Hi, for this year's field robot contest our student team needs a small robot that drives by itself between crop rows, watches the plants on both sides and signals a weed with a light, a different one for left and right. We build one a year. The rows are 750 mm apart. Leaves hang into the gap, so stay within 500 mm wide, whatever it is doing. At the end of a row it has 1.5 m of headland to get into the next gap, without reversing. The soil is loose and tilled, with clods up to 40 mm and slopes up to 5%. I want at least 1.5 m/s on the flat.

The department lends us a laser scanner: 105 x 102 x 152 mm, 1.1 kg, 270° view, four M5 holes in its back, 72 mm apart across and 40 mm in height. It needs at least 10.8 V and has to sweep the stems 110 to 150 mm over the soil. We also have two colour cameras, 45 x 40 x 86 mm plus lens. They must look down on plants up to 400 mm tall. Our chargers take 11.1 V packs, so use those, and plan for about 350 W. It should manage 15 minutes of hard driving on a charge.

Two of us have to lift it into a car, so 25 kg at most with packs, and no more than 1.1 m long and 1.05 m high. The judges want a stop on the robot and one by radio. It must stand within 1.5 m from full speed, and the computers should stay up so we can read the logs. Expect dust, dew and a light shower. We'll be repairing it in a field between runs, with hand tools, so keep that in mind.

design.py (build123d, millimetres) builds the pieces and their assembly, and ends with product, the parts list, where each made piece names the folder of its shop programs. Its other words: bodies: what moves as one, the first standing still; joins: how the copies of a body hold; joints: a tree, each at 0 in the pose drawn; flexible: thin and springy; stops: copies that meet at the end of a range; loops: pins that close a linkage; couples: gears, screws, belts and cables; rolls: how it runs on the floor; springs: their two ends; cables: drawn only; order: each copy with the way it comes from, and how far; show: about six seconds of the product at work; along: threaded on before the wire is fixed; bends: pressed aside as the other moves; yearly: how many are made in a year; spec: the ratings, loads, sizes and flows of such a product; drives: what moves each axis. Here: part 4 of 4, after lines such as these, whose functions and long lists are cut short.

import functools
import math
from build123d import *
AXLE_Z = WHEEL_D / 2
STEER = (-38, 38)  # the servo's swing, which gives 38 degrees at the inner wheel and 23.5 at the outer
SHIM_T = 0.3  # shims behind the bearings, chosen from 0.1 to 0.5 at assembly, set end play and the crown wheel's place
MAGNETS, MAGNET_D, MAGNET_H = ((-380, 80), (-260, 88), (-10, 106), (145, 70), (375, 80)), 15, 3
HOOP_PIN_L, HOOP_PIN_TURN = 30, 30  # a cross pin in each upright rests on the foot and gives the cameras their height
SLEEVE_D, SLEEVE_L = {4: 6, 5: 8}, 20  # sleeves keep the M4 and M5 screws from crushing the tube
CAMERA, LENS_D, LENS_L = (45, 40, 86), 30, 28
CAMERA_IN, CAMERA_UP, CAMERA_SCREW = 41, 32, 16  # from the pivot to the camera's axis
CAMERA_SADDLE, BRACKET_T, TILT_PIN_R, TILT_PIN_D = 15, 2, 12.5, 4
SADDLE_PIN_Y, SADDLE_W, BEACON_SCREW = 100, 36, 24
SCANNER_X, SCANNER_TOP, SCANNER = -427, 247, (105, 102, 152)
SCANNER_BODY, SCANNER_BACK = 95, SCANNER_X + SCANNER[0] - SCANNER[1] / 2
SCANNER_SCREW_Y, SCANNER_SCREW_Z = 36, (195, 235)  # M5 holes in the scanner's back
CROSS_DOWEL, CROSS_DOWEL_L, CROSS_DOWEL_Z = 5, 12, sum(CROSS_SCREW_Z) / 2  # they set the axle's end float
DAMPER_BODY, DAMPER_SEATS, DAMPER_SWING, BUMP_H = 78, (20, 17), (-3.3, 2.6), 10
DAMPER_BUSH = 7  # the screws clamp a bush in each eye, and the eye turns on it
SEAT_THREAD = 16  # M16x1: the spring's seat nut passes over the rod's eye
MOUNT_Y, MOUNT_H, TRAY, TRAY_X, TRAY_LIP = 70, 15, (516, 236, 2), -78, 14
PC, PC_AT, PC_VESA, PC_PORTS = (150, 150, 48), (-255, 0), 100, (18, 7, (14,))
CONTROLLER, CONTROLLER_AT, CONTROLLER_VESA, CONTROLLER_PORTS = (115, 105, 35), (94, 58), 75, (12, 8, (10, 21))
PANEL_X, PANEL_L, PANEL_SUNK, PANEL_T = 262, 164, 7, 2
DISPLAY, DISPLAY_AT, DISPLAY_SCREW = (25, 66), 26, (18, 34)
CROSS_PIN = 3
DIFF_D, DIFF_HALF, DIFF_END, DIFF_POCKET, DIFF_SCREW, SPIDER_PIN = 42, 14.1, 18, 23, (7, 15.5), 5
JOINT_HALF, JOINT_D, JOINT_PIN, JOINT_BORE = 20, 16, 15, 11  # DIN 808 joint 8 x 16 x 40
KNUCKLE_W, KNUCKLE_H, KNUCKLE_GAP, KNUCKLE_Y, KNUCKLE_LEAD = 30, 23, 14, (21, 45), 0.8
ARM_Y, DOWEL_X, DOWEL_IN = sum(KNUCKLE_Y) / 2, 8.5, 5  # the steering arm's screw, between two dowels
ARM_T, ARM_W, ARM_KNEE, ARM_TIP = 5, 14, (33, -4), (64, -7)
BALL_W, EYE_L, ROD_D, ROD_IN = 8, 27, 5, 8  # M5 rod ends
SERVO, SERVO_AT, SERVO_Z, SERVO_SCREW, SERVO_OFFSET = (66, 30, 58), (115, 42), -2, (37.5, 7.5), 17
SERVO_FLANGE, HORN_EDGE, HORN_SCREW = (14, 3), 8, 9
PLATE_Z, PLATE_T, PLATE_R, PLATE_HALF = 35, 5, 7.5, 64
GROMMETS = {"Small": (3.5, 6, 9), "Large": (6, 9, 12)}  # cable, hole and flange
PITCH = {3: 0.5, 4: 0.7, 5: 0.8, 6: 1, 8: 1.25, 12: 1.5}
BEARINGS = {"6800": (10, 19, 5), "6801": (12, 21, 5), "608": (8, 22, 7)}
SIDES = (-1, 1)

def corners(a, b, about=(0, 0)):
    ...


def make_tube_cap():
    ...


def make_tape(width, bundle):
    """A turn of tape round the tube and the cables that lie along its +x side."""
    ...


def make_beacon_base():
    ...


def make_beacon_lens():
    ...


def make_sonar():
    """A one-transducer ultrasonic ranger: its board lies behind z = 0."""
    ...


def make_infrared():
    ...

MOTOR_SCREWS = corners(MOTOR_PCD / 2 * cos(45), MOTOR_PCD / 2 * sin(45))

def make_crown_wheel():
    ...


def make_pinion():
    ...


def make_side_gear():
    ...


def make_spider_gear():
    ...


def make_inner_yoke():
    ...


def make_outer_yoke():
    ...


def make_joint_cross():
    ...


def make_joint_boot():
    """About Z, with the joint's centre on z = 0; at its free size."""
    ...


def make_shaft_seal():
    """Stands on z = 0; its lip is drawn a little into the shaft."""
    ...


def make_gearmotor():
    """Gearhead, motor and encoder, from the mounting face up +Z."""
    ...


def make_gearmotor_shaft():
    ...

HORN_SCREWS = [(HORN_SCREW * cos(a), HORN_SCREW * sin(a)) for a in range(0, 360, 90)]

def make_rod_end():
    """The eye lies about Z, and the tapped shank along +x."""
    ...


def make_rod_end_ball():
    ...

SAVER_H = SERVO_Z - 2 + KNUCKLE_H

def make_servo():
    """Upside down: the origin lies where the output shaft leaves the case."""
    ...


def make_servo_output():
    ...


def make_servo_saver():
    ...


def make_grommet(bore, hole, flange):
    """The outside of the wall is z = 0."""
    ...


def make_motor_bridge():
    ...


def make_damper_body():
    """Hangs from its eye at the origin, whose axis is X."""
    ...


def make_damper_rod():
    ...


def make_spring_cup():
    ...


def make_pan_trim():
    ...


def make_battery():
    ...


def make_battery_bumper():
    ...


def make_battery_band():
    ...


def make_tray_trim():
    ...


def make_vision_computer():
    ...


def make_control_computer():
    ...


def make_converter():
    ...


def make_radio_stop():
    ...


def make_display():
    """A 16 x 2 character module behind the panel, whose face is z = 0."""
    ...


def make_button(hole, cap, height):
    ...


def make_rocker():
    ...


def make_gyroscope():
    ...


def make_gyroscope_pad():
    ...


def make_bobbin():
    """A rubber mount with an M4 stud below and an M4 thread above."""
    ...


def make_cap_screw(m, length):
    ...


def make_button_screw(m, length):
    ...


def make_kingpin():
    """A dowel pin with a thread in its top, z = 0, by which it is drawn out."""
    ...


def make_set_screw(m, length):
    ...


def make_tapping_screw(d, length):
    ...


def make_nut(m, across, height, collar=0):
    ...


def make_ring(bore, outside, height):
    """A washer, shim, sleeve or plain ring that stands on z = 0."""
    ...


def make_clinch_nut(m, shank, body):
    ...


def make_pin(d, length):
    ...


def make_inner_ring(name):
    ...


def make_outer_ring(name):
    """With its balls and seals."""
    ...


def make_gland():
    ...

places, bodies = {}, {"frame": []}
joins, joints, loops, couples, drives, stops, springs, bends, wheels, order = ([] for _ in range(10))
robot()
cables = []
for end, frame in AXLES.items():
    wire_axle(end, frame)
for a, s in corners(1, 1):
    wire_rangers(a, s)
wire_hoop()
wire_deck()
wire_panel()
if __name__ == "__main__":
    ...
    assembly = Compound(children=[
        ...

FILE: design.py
        places["Red beacon lens"][0] * make_beacon_lens(),  # Red beacon lens-1
        places["Amber beacon base"][0] * make_beacon_base(),  # Amber beacon base-1
        places["Amber beacon lens"][0] * make_beacon_lens(),  # Amber beacon lens-1
        places["Gyroscope"][0] * make_gyroscope(),  # Gyroscope-1
        places["Gyroscope pad"][0] * make_gyroscope_pad(),  # Gyroscope pad-1
        *[at * make_sonar() for at in places["Ultrasonic ranger"]],  # Ultrasonic ranger
        *[at * make_infrared() for at in places["Infrared ranger"]],  # Infrared ranger
        *[at * make_tube_cap() for at in places["Tube cap"]],  # Tube cap
        *[at * make_tape(12, 5.4) for at in places["Tape"]],  # Tape
        *[at * make_tape(12, 11.6) for at in places["Wide tape"]],  # Wide tape
        *[at * make_tape(3, 3) for at in places["Cable tie"]],  # Cable tie
        *[at * make_ring(5.2, 18, 1.5) for at in places["Friction washer"]],  # Friction washer
        *[at * make_gearmotor() for at in places["Gearmotor"]],  # Gearmotor
        *[at * make_gearmotor_shaft() for at in places["Gearmotor shaft"]],  # Gearmotor shaft
        *[at * make_crown_wheel() for at in places["Crown wheel"]],  # Crown wheel
        *[at * make_pinion() for at in places["Pinion"]],  # Pinion
        *[at * make_side_gear() for at in places["Side gear"]],  # Side gear
        *[at * make_spider_gear() for at in places["Spider gear"]],  # Spider gear
        *[at * make_inner_yoke() for at in places["Inner yoke"]],  # Inner yoke
        *[at * make_joint_cross() for at in places["Joint cross"]],  # Joint cross
        *[at * make_outer_yoke() for at in places["Outer yoke"]],  # Outer yoke
        *[at * make_servo() for at in places["Steering servo"]],  # Steering servo
        *[at * make_servo_output() for at in places["Servo output"]],  # Servo output
        *[at * make_servo_saver() for at in places["Servo saver"]],  # Servo saver
        *[at * make_rod_end() for at in places["Rod end"]],  # Rod end
        *[at * make_rod_end_ball() for at in places["Rod end ball"]],  # Rod end ball
        *[at * make_damper_body() for at in places["Damper body"]],  # Damper body
        *[at * make_damper_rod() for at in places["Damper rod"]],  # Damper rod
        *[at * make_ring(4, 12, BUMP_H) for at in places["Bump stop"]],  # Bump stop
        *[at * make_spring_cup() for at in places["Spring cup"]],  # Spring cup
        *[at * make_motor_bridge() for at in places["Motor bridge"]],  # Motor bridge
        *[at * make_battery() for at in places["Battery"]],  # Battery
        *[at * make_battery_bumper() for at in places["Battery bumper"]],  # Battery bumper
        *[at * make_battery_band() for at in places["Battery strap"]],  # Battery strap
        places["Vision computer"][0] * make_vision_computer(),  # Vision computer-1
        places["Control computer"][0] * make_control_computer(),  # Control computer-1
        places["Scanner converter"][0] * make_converter(),  # Scanner converter-1
        *[at * make_pan_trim() for at in places["Pan edge trim"]],  # Pan edge trim
        places["Tray edge trim"][0] * make_tray_trim(),  # Tray edge trim-1
        places["Radio stop"][0] * make_radio_stop(),  # Radio stop-1
        places["Display"][0] * make_display(),  # Display-1
        *[at * make_button(12, 10, 6) for at in places["Key"]],  # Key
        places["Reset button"][0] * make_button(12, 10, 8),  # Reset button-1
        places["Stop button"][0] * make_button(16, 22, 13),  # Stop button-1
        *[at * make_nut(12, 14, 2.5) for at in places["Ring nut M12"]],  # Ring nut M12
        places["Ring nut M16"][0] * make_nut(16, 19, 2.5),  # Ring nut M16-1
        *[at * make_rocker() for at in places["Main switch"]],  # Main switch
        *[at * make_bobbin() for at in places["Rubber mount"]],  # Rubber mount
        *[at * make_kingpin() for at in places["Kingpin"]],  # Kingpin
        *[at * make_ring(5.1, DAMPER_BUSH, BALL_W) for at in places["Damper bush"]],  # Damper bush
        *[at * make_ring(4.3, SLEEVE_D[4], SLEEVE_L) for at in places["Tube sleeve M4"]],  # Tube sleeve M4
        *[at * make_ring(5.3, SLEEVE_D[5], SLEEVE_L) for at in places["Tube sleeve M5"]],  # Tube sleeve M5
        *[at * make_ring(4.3, SLEEVE_D[4], SADDLE_W) for at in places["Saddle sleeve"]],  # Saddle sleeve
        *[at * make_ring(16.4, 18.9, SHIM_T) for at in places["Differential shim"]],  # Differential shim
        *[at * make_ring(18.3, 20.9, SHIM_T) for at in places["Pinion shim"]],  # Pinion shim
        *[at * make_pin(CROSS_PIN, DOWEL_IN + ARM_T) for at in places["Dowel"]],  # Dowel
        *[at * make_ring(5.3, 12, BALL_W) for at in places["Damper sleeve"]],  # Damper sleeve
        *[at * make_ring(4.3, 8, PLATE_Z - SERVO_Z - sum(SERVO_FLANGE)) for at in places["Servo spacer"]],  # Servo spacer
        *[at * make_grommet(*GROMMETS["Small"]) for at in places["Small grommet"]],  # Small grommet
        *[at * make_grommet(*GROMMETS["Large"]) for at in places["Large grommet"]],  # Large grommet
        *[at * make_pin(CROSS_DOWEL, CROSS_DOWEL_L) for at in places["Frame dowel"]],  # Frame dowel
        *[at * make_ring(8.1, 12, KNUCKLE_Y[1] - KNUCKLE_Y[0] - 2 * BEARINGS["608"][2]) for at in places["Bearing spacer"]],  # Bearing spacer
        *[at * make_pin(TILT_PIN_D, 30) for at in places["Tilt pin"]],  # Tilt pin
        *[at * make_pin(TILT_PIN_D, HOOP_PIN_L) for at in places["Hoop pin"]],  # Hoop pin
        *[at * make_ring(8.05, 12, KNUCKLE_Y[0] - JOINT_HALF) for at in places["Shim"]],  # Shim
        *[at * make_inner_ring("6800") for at in places["Bearing 6800 inner ring"]],  # Bearing 6800 inner ring
        *[at * make_outer_ring("6800") for at in places["Bearing 6800 outer ring"]],  # Bearing 6800 outer ring
        *[at * make_inner_ring("6801") for at in places["Bearing 6801 inner ring"]],  # Bearing 6801 inner ring
        *[at * make_outer_ring("6801") for at in places["Bearing 6801 outer ring"]],  # Bearing 6801 outer ring
        *[at * make_inner_ring("608") for at in places["Bearing 608 inner ring"]],  # Bearing 608 inner ring
        *[at * make_outer_ring("608") for at in places["Bearing 608 outer ring"]],  # Bearing 608 outer ring
        *[at * make_shaft_seal() for at in places["Shaft seal"]],  # Shaft seal
        *[at * make_joint_boot() for at in places["Joint boot"]],  # Joint boot
        *[at * make_pin(MAGNET_D, MAGNET_H) for at in places["Magnet"]],  # Magnet
        places["Cable gland"][0] * make_gland(),  # Cable gland-1
        places["Gland nut"][0] * make_nut(12, 17, 4),  # Gland nut-1
        *[at * make_pin(SPIDER_PIN, 40) for at in places["Spider pin"]],  # Spider pin
        *[at * make_pin(3, 14) for at in places["Cross pin 3x14"]],  # Cross pin 3x14
        *[at * make_pin(3, 16) for at in places["Cross pin 3x16"]],  # Cross pin 3x16
        *[at * make_ring(3, 4.2, 8) for at in places["Standoff"]],  # Standoff
        *[at * make_clinch_nut(4, 5.4, 7.9) for at in places["Clinch nut M4"]],  # Clinch nut M4
        *[at * make_clinch_nut(5, 6.4, 8.7) for at in places["Clinch nut M5"]],  # Clinch nut M5
        *[at * make_nut(3, 5.5, 2.4, 3.9) for at in places["Lock nut M3"]],  # Lock nut M3
        *[at * make_nut(4, 7, 2) for at in places["Thin nut M4"]],  # Thin nut M4
        *[at * make_nut(5, 8, 2.5) for at in places["Thin nut M5"]],  # Thin nut M5
        *[at * make_nut(4, 7, 3.2, 5) for at in places["Lock nut M4"]],  # Lock nut M4
        *[at * make_nut(5, 8, 4.7, 6.2) for at in places["Lock nut M5"]],  # Lock nut M5
        *[at * make_nut(8, 13, 6.8, 9.2) for at in places["Lock nut M8"]],  # Lock nut M8
        *[at * make_ring(5.3, 10, 1) for at in places["Washer M5"]],  # Washer M5
        *[at * make_ring(4.3, 9, 0.8) for at in places["Washer M4"]],  # Washer M4
        *[at * make_ring(8.4, 16, 1.6) for at in places["Washer M8"]],  # Washer M8
        *[at * make_tapping_screw(2.9, 16) for at in places["Tapping screw"]],  # Tapping screw
        *[at * make_button_screw(3, 10) for at in places["Button screw M3x10"]],  # Button screw M3x10
        *[at * make_button_screw(3, 8) for at in places["Button screw M3x8"]],  # Button screw M3x8
        *[at * make_button_screw(4, 10) for at in places["Button screw M4x10"]],  # Button screw M4x10
        *[at * make_button_screw(4, 35) for at in places["Button screw M4x35"]],  # Button screw M4x35
        *[at * make_button_screw(4, 45) for at in places["Button screw M4x45"]],  # Button screw M4x45
        *[at * make_button_screw(4, 6) for at in places["Button screw M4x6"]],  # Button screw M4x6
        *[at * make_button_screw(4, 8) for at in places["Button screw M4x8"]],  # Button screw M4x8
        *[at * make_button_screw(5, 10) for at in places["Button screw M5x10"]],  # Button screw M5x10
        *[at * make_button_screw(5, 12) for at in places["Button screw M5x12"]],  # Button screw M5x12
        *[at * make_button_screw(5, 20) for at in places["Button screw M5x20"]],  # Button screw M5x20
        *[at * make_button_screw(5, 40) for at in places["Button screw M5x40"]],  # Button screw M5x40
        *[at * make_cap_screw(3, 10) for at in places["Cap screw M3x10"]],  # Cap screw M3x10
        *[at * make_cap_screw(3, 12) for at in places["Cap screw M3x12"]],  # Cap screw M3x12
        *[at * make_cap_screw(3, 25) for at in places["Cap screw M3x25"]],  # Cap screw M3x25
        *[at * make_cap_screw(4, 10) for at in places["Cap screw M4x10"]],  # Cap screw M4x10
        *[at * make_cap_screw(4, 12) for at in places["Cap screw M4x12"]],  # Cap screw M4x12
        *[at * make_cap_screw(4, 16) for at in places["Cap screw M4x16"]],  # Cap screw M4x16
        *[at * make_cap_screw(4, 35) for at in places["Cap screw M4x35"]],  # Cap screw M4x35
        *[at * make_cap_screw(5, 10) for at in places["Cap screw M5x10"]],  # Cap screw M5x10
        *[at * make_cap_screw(5, 12) for at in places["Cap screw M5x12"]],  # Cap screw M5x12
        *[at * make_cap_screw(5, 16) for at in places["Cap screw M5x16"]],  # Cap screw M5x16
        *[at * make_cap_screw(5, 25) for at in places["Cap screw M5x25"]],  # Cap screw M5x25
        *[at * make_cap_screw(5, 30) for at in places["Cap screw M5x30"]],  # Cap screw M5x30
        *[at * make_cap_screw(6, 16) for at in places["Cap screw M6x16"]],  # Cap screw M6x16
        *[at * make_set_screw(4, 16) for at in places["Set screw M4x16"]],  # Set screw M4x16
        *[at * make_set_screw(5, 5) for at in places["Set screw M5x5"]],  # Set screw M5x5
        *[at * make_set_screw(5, 8) for at in places["Set screw M5x8"]],  # Set screw M5x8
    ])


def thread(d, start, run, male=False, pitch=None):
    return {"male": male, "d": d, "pitch": pitch or PITCH[d], "from": list(start), "to": [a + b for a, b in zip(start, run)]}


def vesa_threads(pattern):
    return [thread(4, (x, y, 0), (0, 0, 8)) for x, y in corners(pattern / 2, pattern / 2)]


def driving(way):
    turn = round(math.degrees(way / AXLE_Z), 1)
    return {"roll": way, "front drive": -turn, "rear drive": turn}


def scanning(turns):
    return {"scanner mirror": 360 * turns}


def steering(angle):
    """For a headland turn, the rear axle goes to the opposite lock."""
    return {"front steering": angle, "rear steering": STEER[angle < 0] if angle else 0}


def cameras(tilt):
    return {"front left camera tilt": tilt, "front right camera tilt": tilt}


BEACON_THREADS = [thread(4, (s * BEACON_SCREW, 0, 0), (0, 0, 7)) for s in SIDES]
GEARMOTOR = "planetary gear motor 42 mm, size 775, 12 V 13 A 150 W, 16:1, with 500-line encoder and thermistor"
GIANT_SERVO = "giant digital steering servo, 6 N m at 11.1 V, metal gears, with position feedback"
BEVEL_PAIR = "of a hardened, lapped 45:15 spare gear pair for 1:5 model-car differentials, module 1.5"
UNIVERSAL_JOINT = "universal joint DIN 808, 8 x 16 x 40"
FOAM_TAPE = "self-adhesive extra soft EPDM foam tape 6 x 3"
ROD_END = "rod end M5, female"
DAMPER = "oil damper 123 mm, stroke 38 mm, with rubber bump stop"
LASER_SCANNER = "laser scanner LMS100 with its mirror motor, 10.8 to 30 V 12 W"
RED_BEACON = "red LED flash beacon 9 to 30 V 2 W, with brass inserts"
AMBER_BEACON = "amber LED flash beacon 9 to 30 V 2 W, with brass inserts"

product = {
    "name": "Double Trouble crop-row robot",
    "yearly": 1,  # a student team builds one for each year's contest
    "pieces": {
        "Shell": {"folder": "shell", "material": "ABS", "finish": "#34414b plastic"},
        "Deck": {"folder": "deck", "material": "aluminium 6061-T6", "finish": "#f4f4f6 paint"},
        "Deck peg": {"folder": "deck_peg", "material": "PA12", "finish": "black plastic"},
        "Hoop": {"folder": "hoop", "material": "aluminium 6061-T4", "finish": "aluminium"},
        "Hoop foot": {"folder": "hoop_foot", "material": "aluminium 6061-T6", "finish": "aluminium"},
        "Nose guard": {"folder": "guard", "material": "aluminium 5052-H32", "finish": "aluminium"},
        "Camera saddle": {"folder": "camera_saddle", "material": "PA12", "finish": "black plastic"},
        "Camera bracket": {"folder": "camera_bracket", "material": "aluminium 5052-H32", "finish": "aluminium"},
        "Beacon saddle": {"folder": "beacon_saddle", "material": "PA12", "finish": "black plastic"},
        "Sensor box": {"folder": "sensor_box", "material": "PA12", "finish": "#d9dadb plastic"},
        "Sensor box lid": {"folder": "sensor_box_lid", "material": "PA12", "finish": "#d9dadb plastic"},
        "Front ranger holder": {"folder": "ranger_holder", "material": "PA12", "finish": "#55565a plastic"},
        "Rear ranger holder": {"folder": "ranger_holder", "material": "PA12", "finish": "#1f6fb8 plastic"},
        "Ranger cover": {"folder": "ranger_cover", "material": "PA12", "finish": "black plastic"},
        "Rim": {"folder": "rim", "material": "PA12", "finish": "#c9cacd plastic"},
        "Rail": {"folder": "rail", "material": "aluminium 6061-T6", "finish": "black anodised"},
        "Cross plate": {"folder": "cross_plate", "material": "aluminium 6061-T6", "finish": "black anodised"},
        "Post bar": {"folder": "post_bar", "material": "aluminium 6061-T6", "finish": "aluminium"},
        "Shell post": {"folder": "shell_post", "material": "aluminium 6061-T6", "finish": "aluminium"},
        "Belly pan": {"folder": "belly_pan", "material": "aluminium 5052-H32", "finish": "black anodised"},
        "Scanner bracket": {"folder": "scanner_bracket", "material": "aluminium 5052-H32", "finish": "black anodised"},
        "Tray": {"folder": "tray", "material": "aluminium 5052-H32", "finish": "aluminium"},
        "Panel": {"folder": "panel", "material": "aluminium 5052-H32", "finish": "#8f9194 paint"},
        "Power board": {"folder": "power_board", "material": "FR4", "finish": "green plastic"},
        "Gear case": {"folder": "gear_case", "material": "aluminium 6061-T6", "finish": "black anodised"},
        "Side cover": {"folder": "side_cover", "material": "aluminium 6061-T6", "finish": "black anodised"},
        "Gasket": {"folder": "gasket", "material": "card", "finish": "card"},
        "Rock bush": {"folder": "rock_bush", "material": "phosphor bronze", "finish": "bronze"},
        "Rock pin": {"folder": "rock_pin", "material": "stainless steel 303", "finish": "stainless steel"},
        "Differential case": {"folder": "differential_case", "material": "aluminium 7075-T6", "finish": "aluminium"},
        "Differential cap": {"folder": "differential_cap", "material": "aluminium 7075-T6", "finish": "aluminium"},
        "Pinion shaft": {"folder": "pinion_shaft", "material": "alloy steel 42CrMo4", "finish": "blackened steel"},
        "Pinion carrier": {"folder": "pinion_carrier", "material": "aluminium 6061-T6", "finish": "black anodised"},
        "Mesh shim": {"folder": "mesh_shim", "material": "stainless steel 304", "finish": "stainless steel"},
        "Half shaft": {"folder": "half_shaft", "material": "alloy steel 42CrMo4", "finish": "zinc steel"},
        "Fork": {"folder": "fork", "material": "aluminium 6061-T6", "finish": "black anodised"},
        "Kingpin bush": {"folder": "kingpin_bush", "material": "phosphor bronze", "finish": "bronze"},
        "Knuckle": {"folder": "knuckle", "material": "aluminium 6061-T6", "finish": "aluminium"},
        "Hub": {"folder": "hub", "material": "alloy steel 42CrMo4", "finish": "zinc steel"},
        "Steering arm": {"folder": "steering_arm", "material": "aluminium 6061-T6", "finish": "aluminium"},
        "Servo horn": {"folder": "servo_horn", "material": "stainless steel 304", "finish": "stainless steel"},
        "Tie rod": {"folder": "tie_rod", "material": "alloy steel 42CrMo4", "finish": "zinc steel"},
        "Drag link": {"folder": "drag_link", "material": "alloy steel 42CrMo4", "finish": "zinc steel"},
        "Axle plate": {"folder": "axle_plate", "material": "aluminium 5052-H32", "finish": "black anodised"},
        "Axle box": {"folder": "axle_box", "material": "PA12", "finish": "black plastic"},
        "Lid gasket": {"folder": "lid_gasket", "material": "rubber EPDM", "finish": "black rubber"},
        "Axle lid": {"folder": "axle_lid", "material": "PA12", "finish": "black plastic"},
        "Axle board": {"folder": "axle_board", "material": "FR4", "finish": "green plastic"},
        "Damper spring": {"folder": "spring", "material": "stainless steel 304", "finish": "#1f6fb8 paint"},
        "Side strap": {"bought": "red webbing strap 15 mm", "finish": "#c4202c fabric", "material": "fabric", "grams": 2, "flexible": True},
        "Front hatch seal": {"bought": f"{FOAM_TAPE}, 700 mm long", "finish": "dark grey foam", "material": "foam", "grams": 2, "flexible": True},
        "Middle hatch seal": {"bought": f"{FOAM_TAPE}, 880 mm long", "finish": "dark grey foam", "material": "foam", "grams": 2, "flexible": True},
        "Window seal": {"bought": f"{FOAM_TAPE}, 590 mm long", "finish": "dark grey foam", "material": "foam", "grams": 1.5, "flexible": True},
        "Magnet keeper": {"bought": "self-adhesive steel disc 16 x 1", "finish": "zinc steel", "material": "steel", "grams": 1.6},
        "Tyre": {"bought": "block-tread tyre 180 x 56 with foam insert", "finish": "#38383a rubber", "material": "rubber", "grams": 370},
        "Scanner": {"bought": LASER_SCANNER, "finish": "#2288c8 paint", "material": "aluminium", "grams": 900, "threads": [thread(5, (SCANNER_BACK - SCANNER_X, s * SCANNER_SCREW_Y, z - SCANNER_TOP), (-9, 0, 0)) for s in SIDES for z in SCANNER_SCREW_Z]},
        "Scanner hood": {"bought": LASER_SCANNER, "finish": "#141416 plastic", "material": "PC", "grams": 140},
        "Scanner mirror": {"bought": LASER_SCANNER, "finish": "chrome", "material": "aluminium", "grams": 60},
        "Camera": {"bought": "USB colour camera 5 V 2 W, C-mount", "finish": "#cfd1d3 paint", "material": "aluminium", "grams": 150, "threads": [thread(4, (0, -CAMERA[1] / 2, s * CAMERA_SCREW), (0, 8, 0)) for s in SIDES] + [thread(25.4, (0, 0, -CAMERA[2] / 2 - 6), (0, 0, 5), pitch=0.794)]},
        "Lens": {"bought": "C-mount lens 6 mm", "finish": "#202022 paint", "material": "aluminium", "grams": 50, "threads": [thread(25.4, (0, 0, 0), (0, 0, 4), True, 0.794)]},
        "Red beacon base": {"bought": RED_BEACON, "finish": "#d8d8d8 plastic", "material": "ABS", "grams": 40, "threads": BEACON_THREADS},
        "Red beacon lens": {"bought": RED_BEACON, "finish": "#b0121f plastic", "material": "PC", "grams": 30},
        "Amber beacon base": {"bought": AMBER_BEACON, "finish": "#d8d8d8 plastic", "material": "ABS", "grams": 40, "threads": BEACON_THREADS},
        "Amber beacon lens": {"bought": AMBER_BEACON, "finish": "#e4620e plastic", "material": "PC", "grams": 30},
        "Gyroscope": {"bought": "three-axis gyroscope and compass 9 to 15 V 0.3 W, with two switched outputs", "finish": "#a02020 paint", "material": "aluminium", "grams": 30},
        "Gyroscope pad": {"bought": "self-adhesive foam pad 30 x 30 x 3", "finish": "dark grey foam", "material": "foam", "grams": 1},
        "Ultrasonic ranger": {"bought": "ultrasonic ranger module 5 V 0.02 W", "finish": "#2f6b45 plastic", "material": "FR4", "grams": 5},
        "Infrared ranger": {"bought": "infrared ranger module 5 V 0.15 W", "finish": "black plastic", "material": "ABS", "grams": 4},
        "Tube cap": {"bought": "ribbed plastic plug for tube 22 x 1.5", "finish": "black plastic", "material": "HDPE", "grams": 3},
        "Tape": {"bought": "PVC tape 12 mm, round one cable", "finish": "black plastic", "material": "PVC", "grams": 1, "flexible": True},
        "Wide tape": {"bought": "PVC tape 12 mm, round three cables", "finish": "black plastic", "material": "PVC", "grams": 1, "flexible": True},
        "Cable tie": {"bought": "cable tie 3 mm", "finish": "black plastic", "material": "PA6", "grams": 1, "flexible": True},
        "Friction washer": {"bought": "rubber washer 5 x 18 x 1.5", "finish": "black rubber", "material": "rubber EPDM", "grams": 1},
        "Gearmotor": {"bought": GEARMOTOR, "finish": "#2a2a2c paint", "material": "steel", "grams": 834, "threads": [thread(3, (x, y, 0), (0, 0, 8)) for x, y in MOTOR_SCREWS]},
        "Gearmotor shaft": {"bought": GEARMOTOR, "finish": "steel", "material": "steel", "grams": 16},
        "Crown wheel": {"bought": f"ring gear {BEVEL_PAIR}; sold with recess 42, bore 20 and four holes for M3", "finish": "blackened steel", "material": "steel", "grams": 150},
        "Pinion": {"bought": f"drive pinion {BEVEL_PAIR}; sold with bore 8 and cross hole 3", "finish": "blackened steel", "material": "steel", "grams": 30},
        "Side gear": {"bought": "mitre gear, module 1, 20 teeth, hardened, D-bore 6", "finish": "blackened steel", "material": "steel", "grams": 10},
        "Spider gear": {"bought": "mitre gear, module 1, 20 teeth, hardened, bore 5", "finish": "blackened steel", "material": "steel", "grams": 10},
        "Inner yoke": {"bought": UNIVERSAL_JOINT, "finish": "blackened steel", "material": "steel", "grams": 16},
        "Joint cross": {"bought": UNIVERSAL_JOINT, "finish": "steel", "material": "steel", "grams": 4},
        "Outer yoke": {"bought": UNIVERSAL_JOINT, "finish": "blackened steel", "material": "steel", "grams": 16},
        "Steering servo": {"bought": GIANT_SERVO, "finish": "black plastic", "material": "PA6-GF30", "grams": 185},
        "Servo output": {"bought": GIANT_SERVO, "finish": "steel", "material": "steel", "grams": 15, "threads": [thread(3, (0, 0, -8), (0, 0, 9))]},
        "Servo saver": {"bought": "sprung servo saver hub, 15-tooth spline", "finish": "#1f6fb8 paint", "material": "aluminium", "grams": 22, "threads": [thread(3, (x, y, -SAVER_H), (0, 0, 6.8)) for x, y in HORN_SCREWS]},
        "Rod end": {"bought": ROD_END, "finish": "zinc steel", "material": "steel", "grams": 11, "threads": [thread(ROD_D, (EYE_L, 0, 0), (-ROD_IN - 3, 0, 0))]},
        "Rod end ball": {"bought": ROD_END, "finish": "steel", "material": "steel", "grams": 4},
        "Damper body": {"bought": DAMPER, "finish": "#1f6fb8 paint", "material": "aluminium", "grams": 40},
        "Damper rod": {"bought": DAMPER, "finish": "steel", "material": "steel", "grams": 16, "threads": [thread(SEAT_THREAD, (0, 0, DAMPER_SEATS[1]), (0, 0, -9), True, 1)]},
        "Bump stop": {"bought": DAMPER, "finish": "black rubber", "material": "rubber", "grams": 1},
        "Spring cup": {"bought": "spring seat nut M16x1", "finish": "#1f6fb8 paint", "material": "aluminium", "grams": 2.6, "threads": [thread(SEAT_THREAD, (0, 0, 0), (0, 0, 4), pitch=1)]},
        "Motor bridge": {"bought": "motor driver module 12 V 25 A, regenerative H-bridge", "finish": "green plastic", "material": "FR4", "grams": 18},
        "Battery": {"bought": "lithium polymer pack 11.1 V 5 Ah, with a protection board that reads its thermistor", "finish": "#1d4fa0 plastic", "material": "PVC", "grams": 400},
        "Battery bumper": {"bought": "self-adhesive hard foam strip 15 x 20", "finish": "dark grey foam", "material": "foam", "grams": 2},
        "Battery strap": {"bought": "hook-and-loop strap 20 mm", "finish": "black fabric", "material": "fabric", "grams": 6, "flexible": True},
        "Vision computer": {"bought": "fanless computer 9 to 24 V 25 W, VESA 100", "finish": "#2a2a2c paint", "material": "aluminium", "grams": 1000, "threads": vesa_threads(PC_VESA)},
        "Control computer": {"bought": "fanless computer 8 to 24 V 6 W with CAN, RS-485 and analogue inputs, VESA 75", "finish": "#85888b paint", "material": "aluminium", "grams": 450, "threads": vesa_threads(CONTROLLER_VESA)},
        "Scanner converter": {"bought": "step-up converter 9 to 18 V in, 24 V 1 A out, with current limit", "finish": "#b4b6b8 paint", "material": "aluminium", "grams": 50},
        "Pan edge trim": {"bought": "edge trim for 2 mm sheet, 85 mm long", "finish": "black rubber", "material": "rubber EPDM", "grams": 1, "flexible": True},
        "Tray edge trim": {"bought": "edge trim for 2 mm sheet, 570 mm long", "finish": "black rubber", "material": "rubber EPDM", "grams": 6, "flexible": True},
        "Radio stop": {"bought": "radio stop receiver 9 to 15 V 0.5 W, relay contact 2 A", "finish": "#c8c8c0 plastic", "material": "ABS", "grams": 40},
        "Display": {"bought": "character display 16 x 2, 5 V 0.1 W", "finish": "#16201c plastic", "material": "FR4", "grams": 30, "threads": [thread(3, (x, y, -PANEL_T), (0, 0, -6.6)) for x, y in corners(*DISPLAY_SCREW)]},
        "Key": {"bought": "push button 12 mm, IP65, 24 V 0.5 A", "finish": "black plastic", "material": "PC", "grams": 5, "threads": [thread(12, (0, 0, 0), (0, 0, -10), True, 0.75)]},
        "Reset button": {"bought": "push button 12 mm, red, IP65, 24 V 0.5 A", "finish": "#c82020 plastic", "material": "PC", "grams": 5, "threads": [thread(12, (0, 0, 0), (0, 0, -10), True, 0.75)]},
        "Stop button": {"bought": "latching stop button 16 mm, IP65, 24 V 2 A", "finish": "#c82020 plastic", "material": "PC", "grams": 15, "threads": [thread(16, (0, 0, 0), (0, 0, -10), True, 1)]},
        "Ring nut M12": {"bought": "ring nut M12x0.75", "finish": "nickel", "material": "brass", "grams": 1, "threads": [thread(12, (0, 0, 0), (0, 0, 2.5), pitch=0.75)]},
        "Ring nut M16": {"bought": "ring nut M16x1", "finish": "nickel", "material": "brass", "grams": 2, "threads": [thread(16, (0, 0, 0), (0, 0, 2.5), pitch=1)]},
        "Main switch": {"bought": "SWITCH rocker", "finish": "black plastic"},
        "Rubber mount": {"bought": "rubber mount 15 x 15, M4 stud and thread", "finish": "black rubber", "material": "rubber NR", "grams": 8, "threads": [thread(4, (0, 0, 0), (0, 0, -6), True), thread(4, (0, 0, MOUNT_H), (0, 0, -6))]},
        "Kingpin": {"bought": "hardened stainless dowel pin ISO 8735 6 x 20, with M4 drawing thread", "finish": "stainless steel", "material": "stainless steel", "grams": 4},
        "Damper bush": {"bought": "steel bush 5 x 7 x 8", "finish": "steel", "material": "steel", "grams": 1.1},
        "Tube sleeve M4": {"bought": "spacer sleeve 4 x 6 x 20", "finish": "aluminium", "material": "aluminium", "grams": 0.8},
        "Tube sleeve M5": {"bought": "spacer sleeve 5 x 8 x 20", "finish": "aluminium", "material": "aluminium", "grams": 1.5},
        "Saddle sleeve": {"bought": "spacer sleeve 4 x 6 x 36", "finish": "aluminium", "material": "aluminium", "grams": 1.4},
        "Differential shim": {"bought": "bearing shim 16 x 19 x 0.3", "finish": "steel", "material": "steel", "grams": 0.1},
        "Pinion shim": {"bought": "bearing shim 18 x 21 x 0.3", "finish": "steel", "material": "steel", "grams": 0.1},
        "Dowel": {"bought": "ISO2338 3x10"},
        "Damper sleeve": {"bought": "spacer sleeve 5 x 12 x 8", "finish": "zinc steel", "material": "steel", "grams": 5.7},
        "Servo spacer": {"bought": "spacer sleeve 4 x 8 x 20", "finish": "aluminium", "material": "aluminium", "grams": 2},
        "Small grommet": {"bought": "rubber grommet 3.5 x 6 for a 3 mm wall", "finish": "black rubber", "material": "rubber EPDM", "grams": 0.3},
        "Large grommet": {"bought": "rubber grommet 6 x 9 for a 3 mm wall", "finish": "black rubber", "material": "rubber EPDM", "grams": 0.5},
        "Frame dowel": {"bought": "ISO2338 5x12"},
        "Bearing spacer": {"bought": "spacer sleeve 8 x 12 x 10", "finish": "steel", "material": "steel", "grams": 4.8},
        "Tilt pin": {"bought": "hardened stainless dowel pin 4 x 30", "finish": "stainless steel", "material": "stainless steel", "grams": 3},
        "Hoop pin": {"bought": "hardened stainless dowel pin 4 x 30", "finish": "stainless steel", "material": "stainless steel", "grams": 3},
        "Shim": {"bought": "shim 8 x 12 x 1", "finish": "steel", "material": "steel", "grams": 0.5},
        "Bearing 6800 inner ring": {"bought": "BEARING 6800"},
        "Bearing 6800 outer ring": {"bought": "BEARING 6800"},
        "Bearing 6801 inner ring": {"bought": "BEARING 6801"},
        "Bearing 6801 outer ring": {"bought": "BEARING 6801"},
        "Bearing 608 inner ring": {"bought": "BEARING 608"},
        "Bearing 608 outer ring": {"bought": "BEARING 608"},
        "Shaft seal": {"bought": "radial shaft seal 8 x 14 x 4", "finish": "black rubber", "material": "rubber NBR", "grams": 1},
        "Joint boot": {"bought": "rubber boot for universal joint 16 mm", "finish": "black rubber", "material": "rubber CR", "grams": 3, "flexible": True},
        "Magnet": {"bought": "MAGNET 15x3"},
        "Cable gland": {"bought": "GLAND M12", "finish": "#4a4a4c plastic"},
        "Gland nut": {"bought": "lock nut M12x1.5 for cable glands", "finish": "grey plastic", "material": "PA6", "grams": 1, "threads": [thread(12, (0, 0, 0), (0, 0, 4))]},
        "Spider pin": {"bought": "ISO2338 5x40"},
        "Cross pin 3x14": {"bought": "ISO2338 3x14"},
        "Cross pin 3x16": {"bought": "ISO2338 3x16"},
        "Standoff": {"bought": "STANDOFF M3x8"},
        "Clinch nut M4": {"bought": "CLINCH M4"},
        "Clinch nut M5": {"bought": "CLINCH M5"},
        "Lock nut M3": {"bought": "ISO10511 M3"},
        "Thin nut M4": {"bought": "ISO4035 M4"},
        "Thin nut M5": {"bought": "ISO4035 M5"},
        "Lock nut M4": {"bought": "ISO10511 M4"},
        "Lock nut M5": {"bought": "ISO7040 M5"},
        "Lock nut M8": {"bought": "ISO7040 M8"},
        "Washer M5": {"bought": "ISO7089 M5"},
        "Washer M4": {"bought": "ISO7089 M4"},
        "Washer M8": {"bought": "ISO7089 M8"},
        "Tapping screw": {"bought": "TAPPING 2.9x16"},
        "Button screw M3x10": {"bought": "ISO7380 M3x10"},
        "Button screw M3x8": {"bought": "ISO7380 M3x8"},
        "Button screw M4x10": {"bought": "ISO7380 M4x10"},
        "Button screw M4x35": {"bought": "ISO7380 M4x35"},
        "Button screw M4x45": {"bought": "ISO7380 M4x45"},
        "Button screw M4x6": {"bought": "ISO7380 M4x6"},
        "Button screw M4x8": {"bought": "ISO7380 M4x8"},
        "Button screw M5x10": {"bought": "ISO7380 M5x10"},
        "Button screw M5x12": {"bought": "ISO7380 M5x12"},
        "Button screw M5x20": {"bought": "ISO7380 M5x20"},
        "Button screw M5x40": {"bought": "ISO7380 M5x40"},
        "Cap screw M3x10": {"bought": "ISO4762 M3x10"},
        "Cap screw M3x12": {"bought": "ISO4762 M3x12"},
        "Cap screw M3x25": {"bought": "ISO4762 M3x25"},
        "Cap screw M4x10": {"bought": "ISO4762 M4x10"},
        "Cap screw M4x12": {"bought": "ISO4762 M4x12"},
        "Cap screw M4x16": {"bought": "ISO4762 M4x16"},
        "Cap screw M4x35": {"bought": "ISO4762 M4x35"},
        "Cap screw M5x10": {"bought": "ISO4762 M5x10"},
        "Cap screw M5x12": {"bought": "ISO4762 M5x12"},
        "Cap screw M5x16": {"bought": "ISO4762 M5x16"},
        "Cap screw M5x25": {"bought": "ISO4762 M5x25"},
        "Cap screw M5x30": {"bought": "ISO4762 M5x30"},
        "Cap screw M6x16": {"bought": "ISO4762 M6x16"},
        "Set screw M4x16": {"bought": "ISO4026 M4x16"},
        "Set screw M5x5": {"bought": "ISO4026 M5x5"},
        "Set screw M5x8": {"bought": "ISO4026 M5x8"},
    },
    "bodies": bodies,
    "joins": joins,
    "joints": joints,
    "loops": loops,
    "couples": couples,
    "stops": stops,
    "springs": springs,
    "bends": bends,
    "drives": drives,
    "rolls": {"along": [-1, 0, 0], "wheels": wheels},
    "cables": cables,
    "order": order,
    "show": [
        {"move": cameras(-8) | scanning(1), "seconds": 0.6},
        {"move": driving(700) | scanning(5), "light": True, "seconds": 2.4},
        {"move": steering(STEER[1]) | scanning(7), "seconds": 0.9},
        {"move": steering(STEER[0]) | scanning(9), "seconds": 1.2},
        {"move": steering(0) | cameras(0) | scanning(10), "seconds": 0.8},
    ],
    "spec": {"size": [950, 396, 920], "grams": 20300, "volts": 11.1, "watts": 350},
}
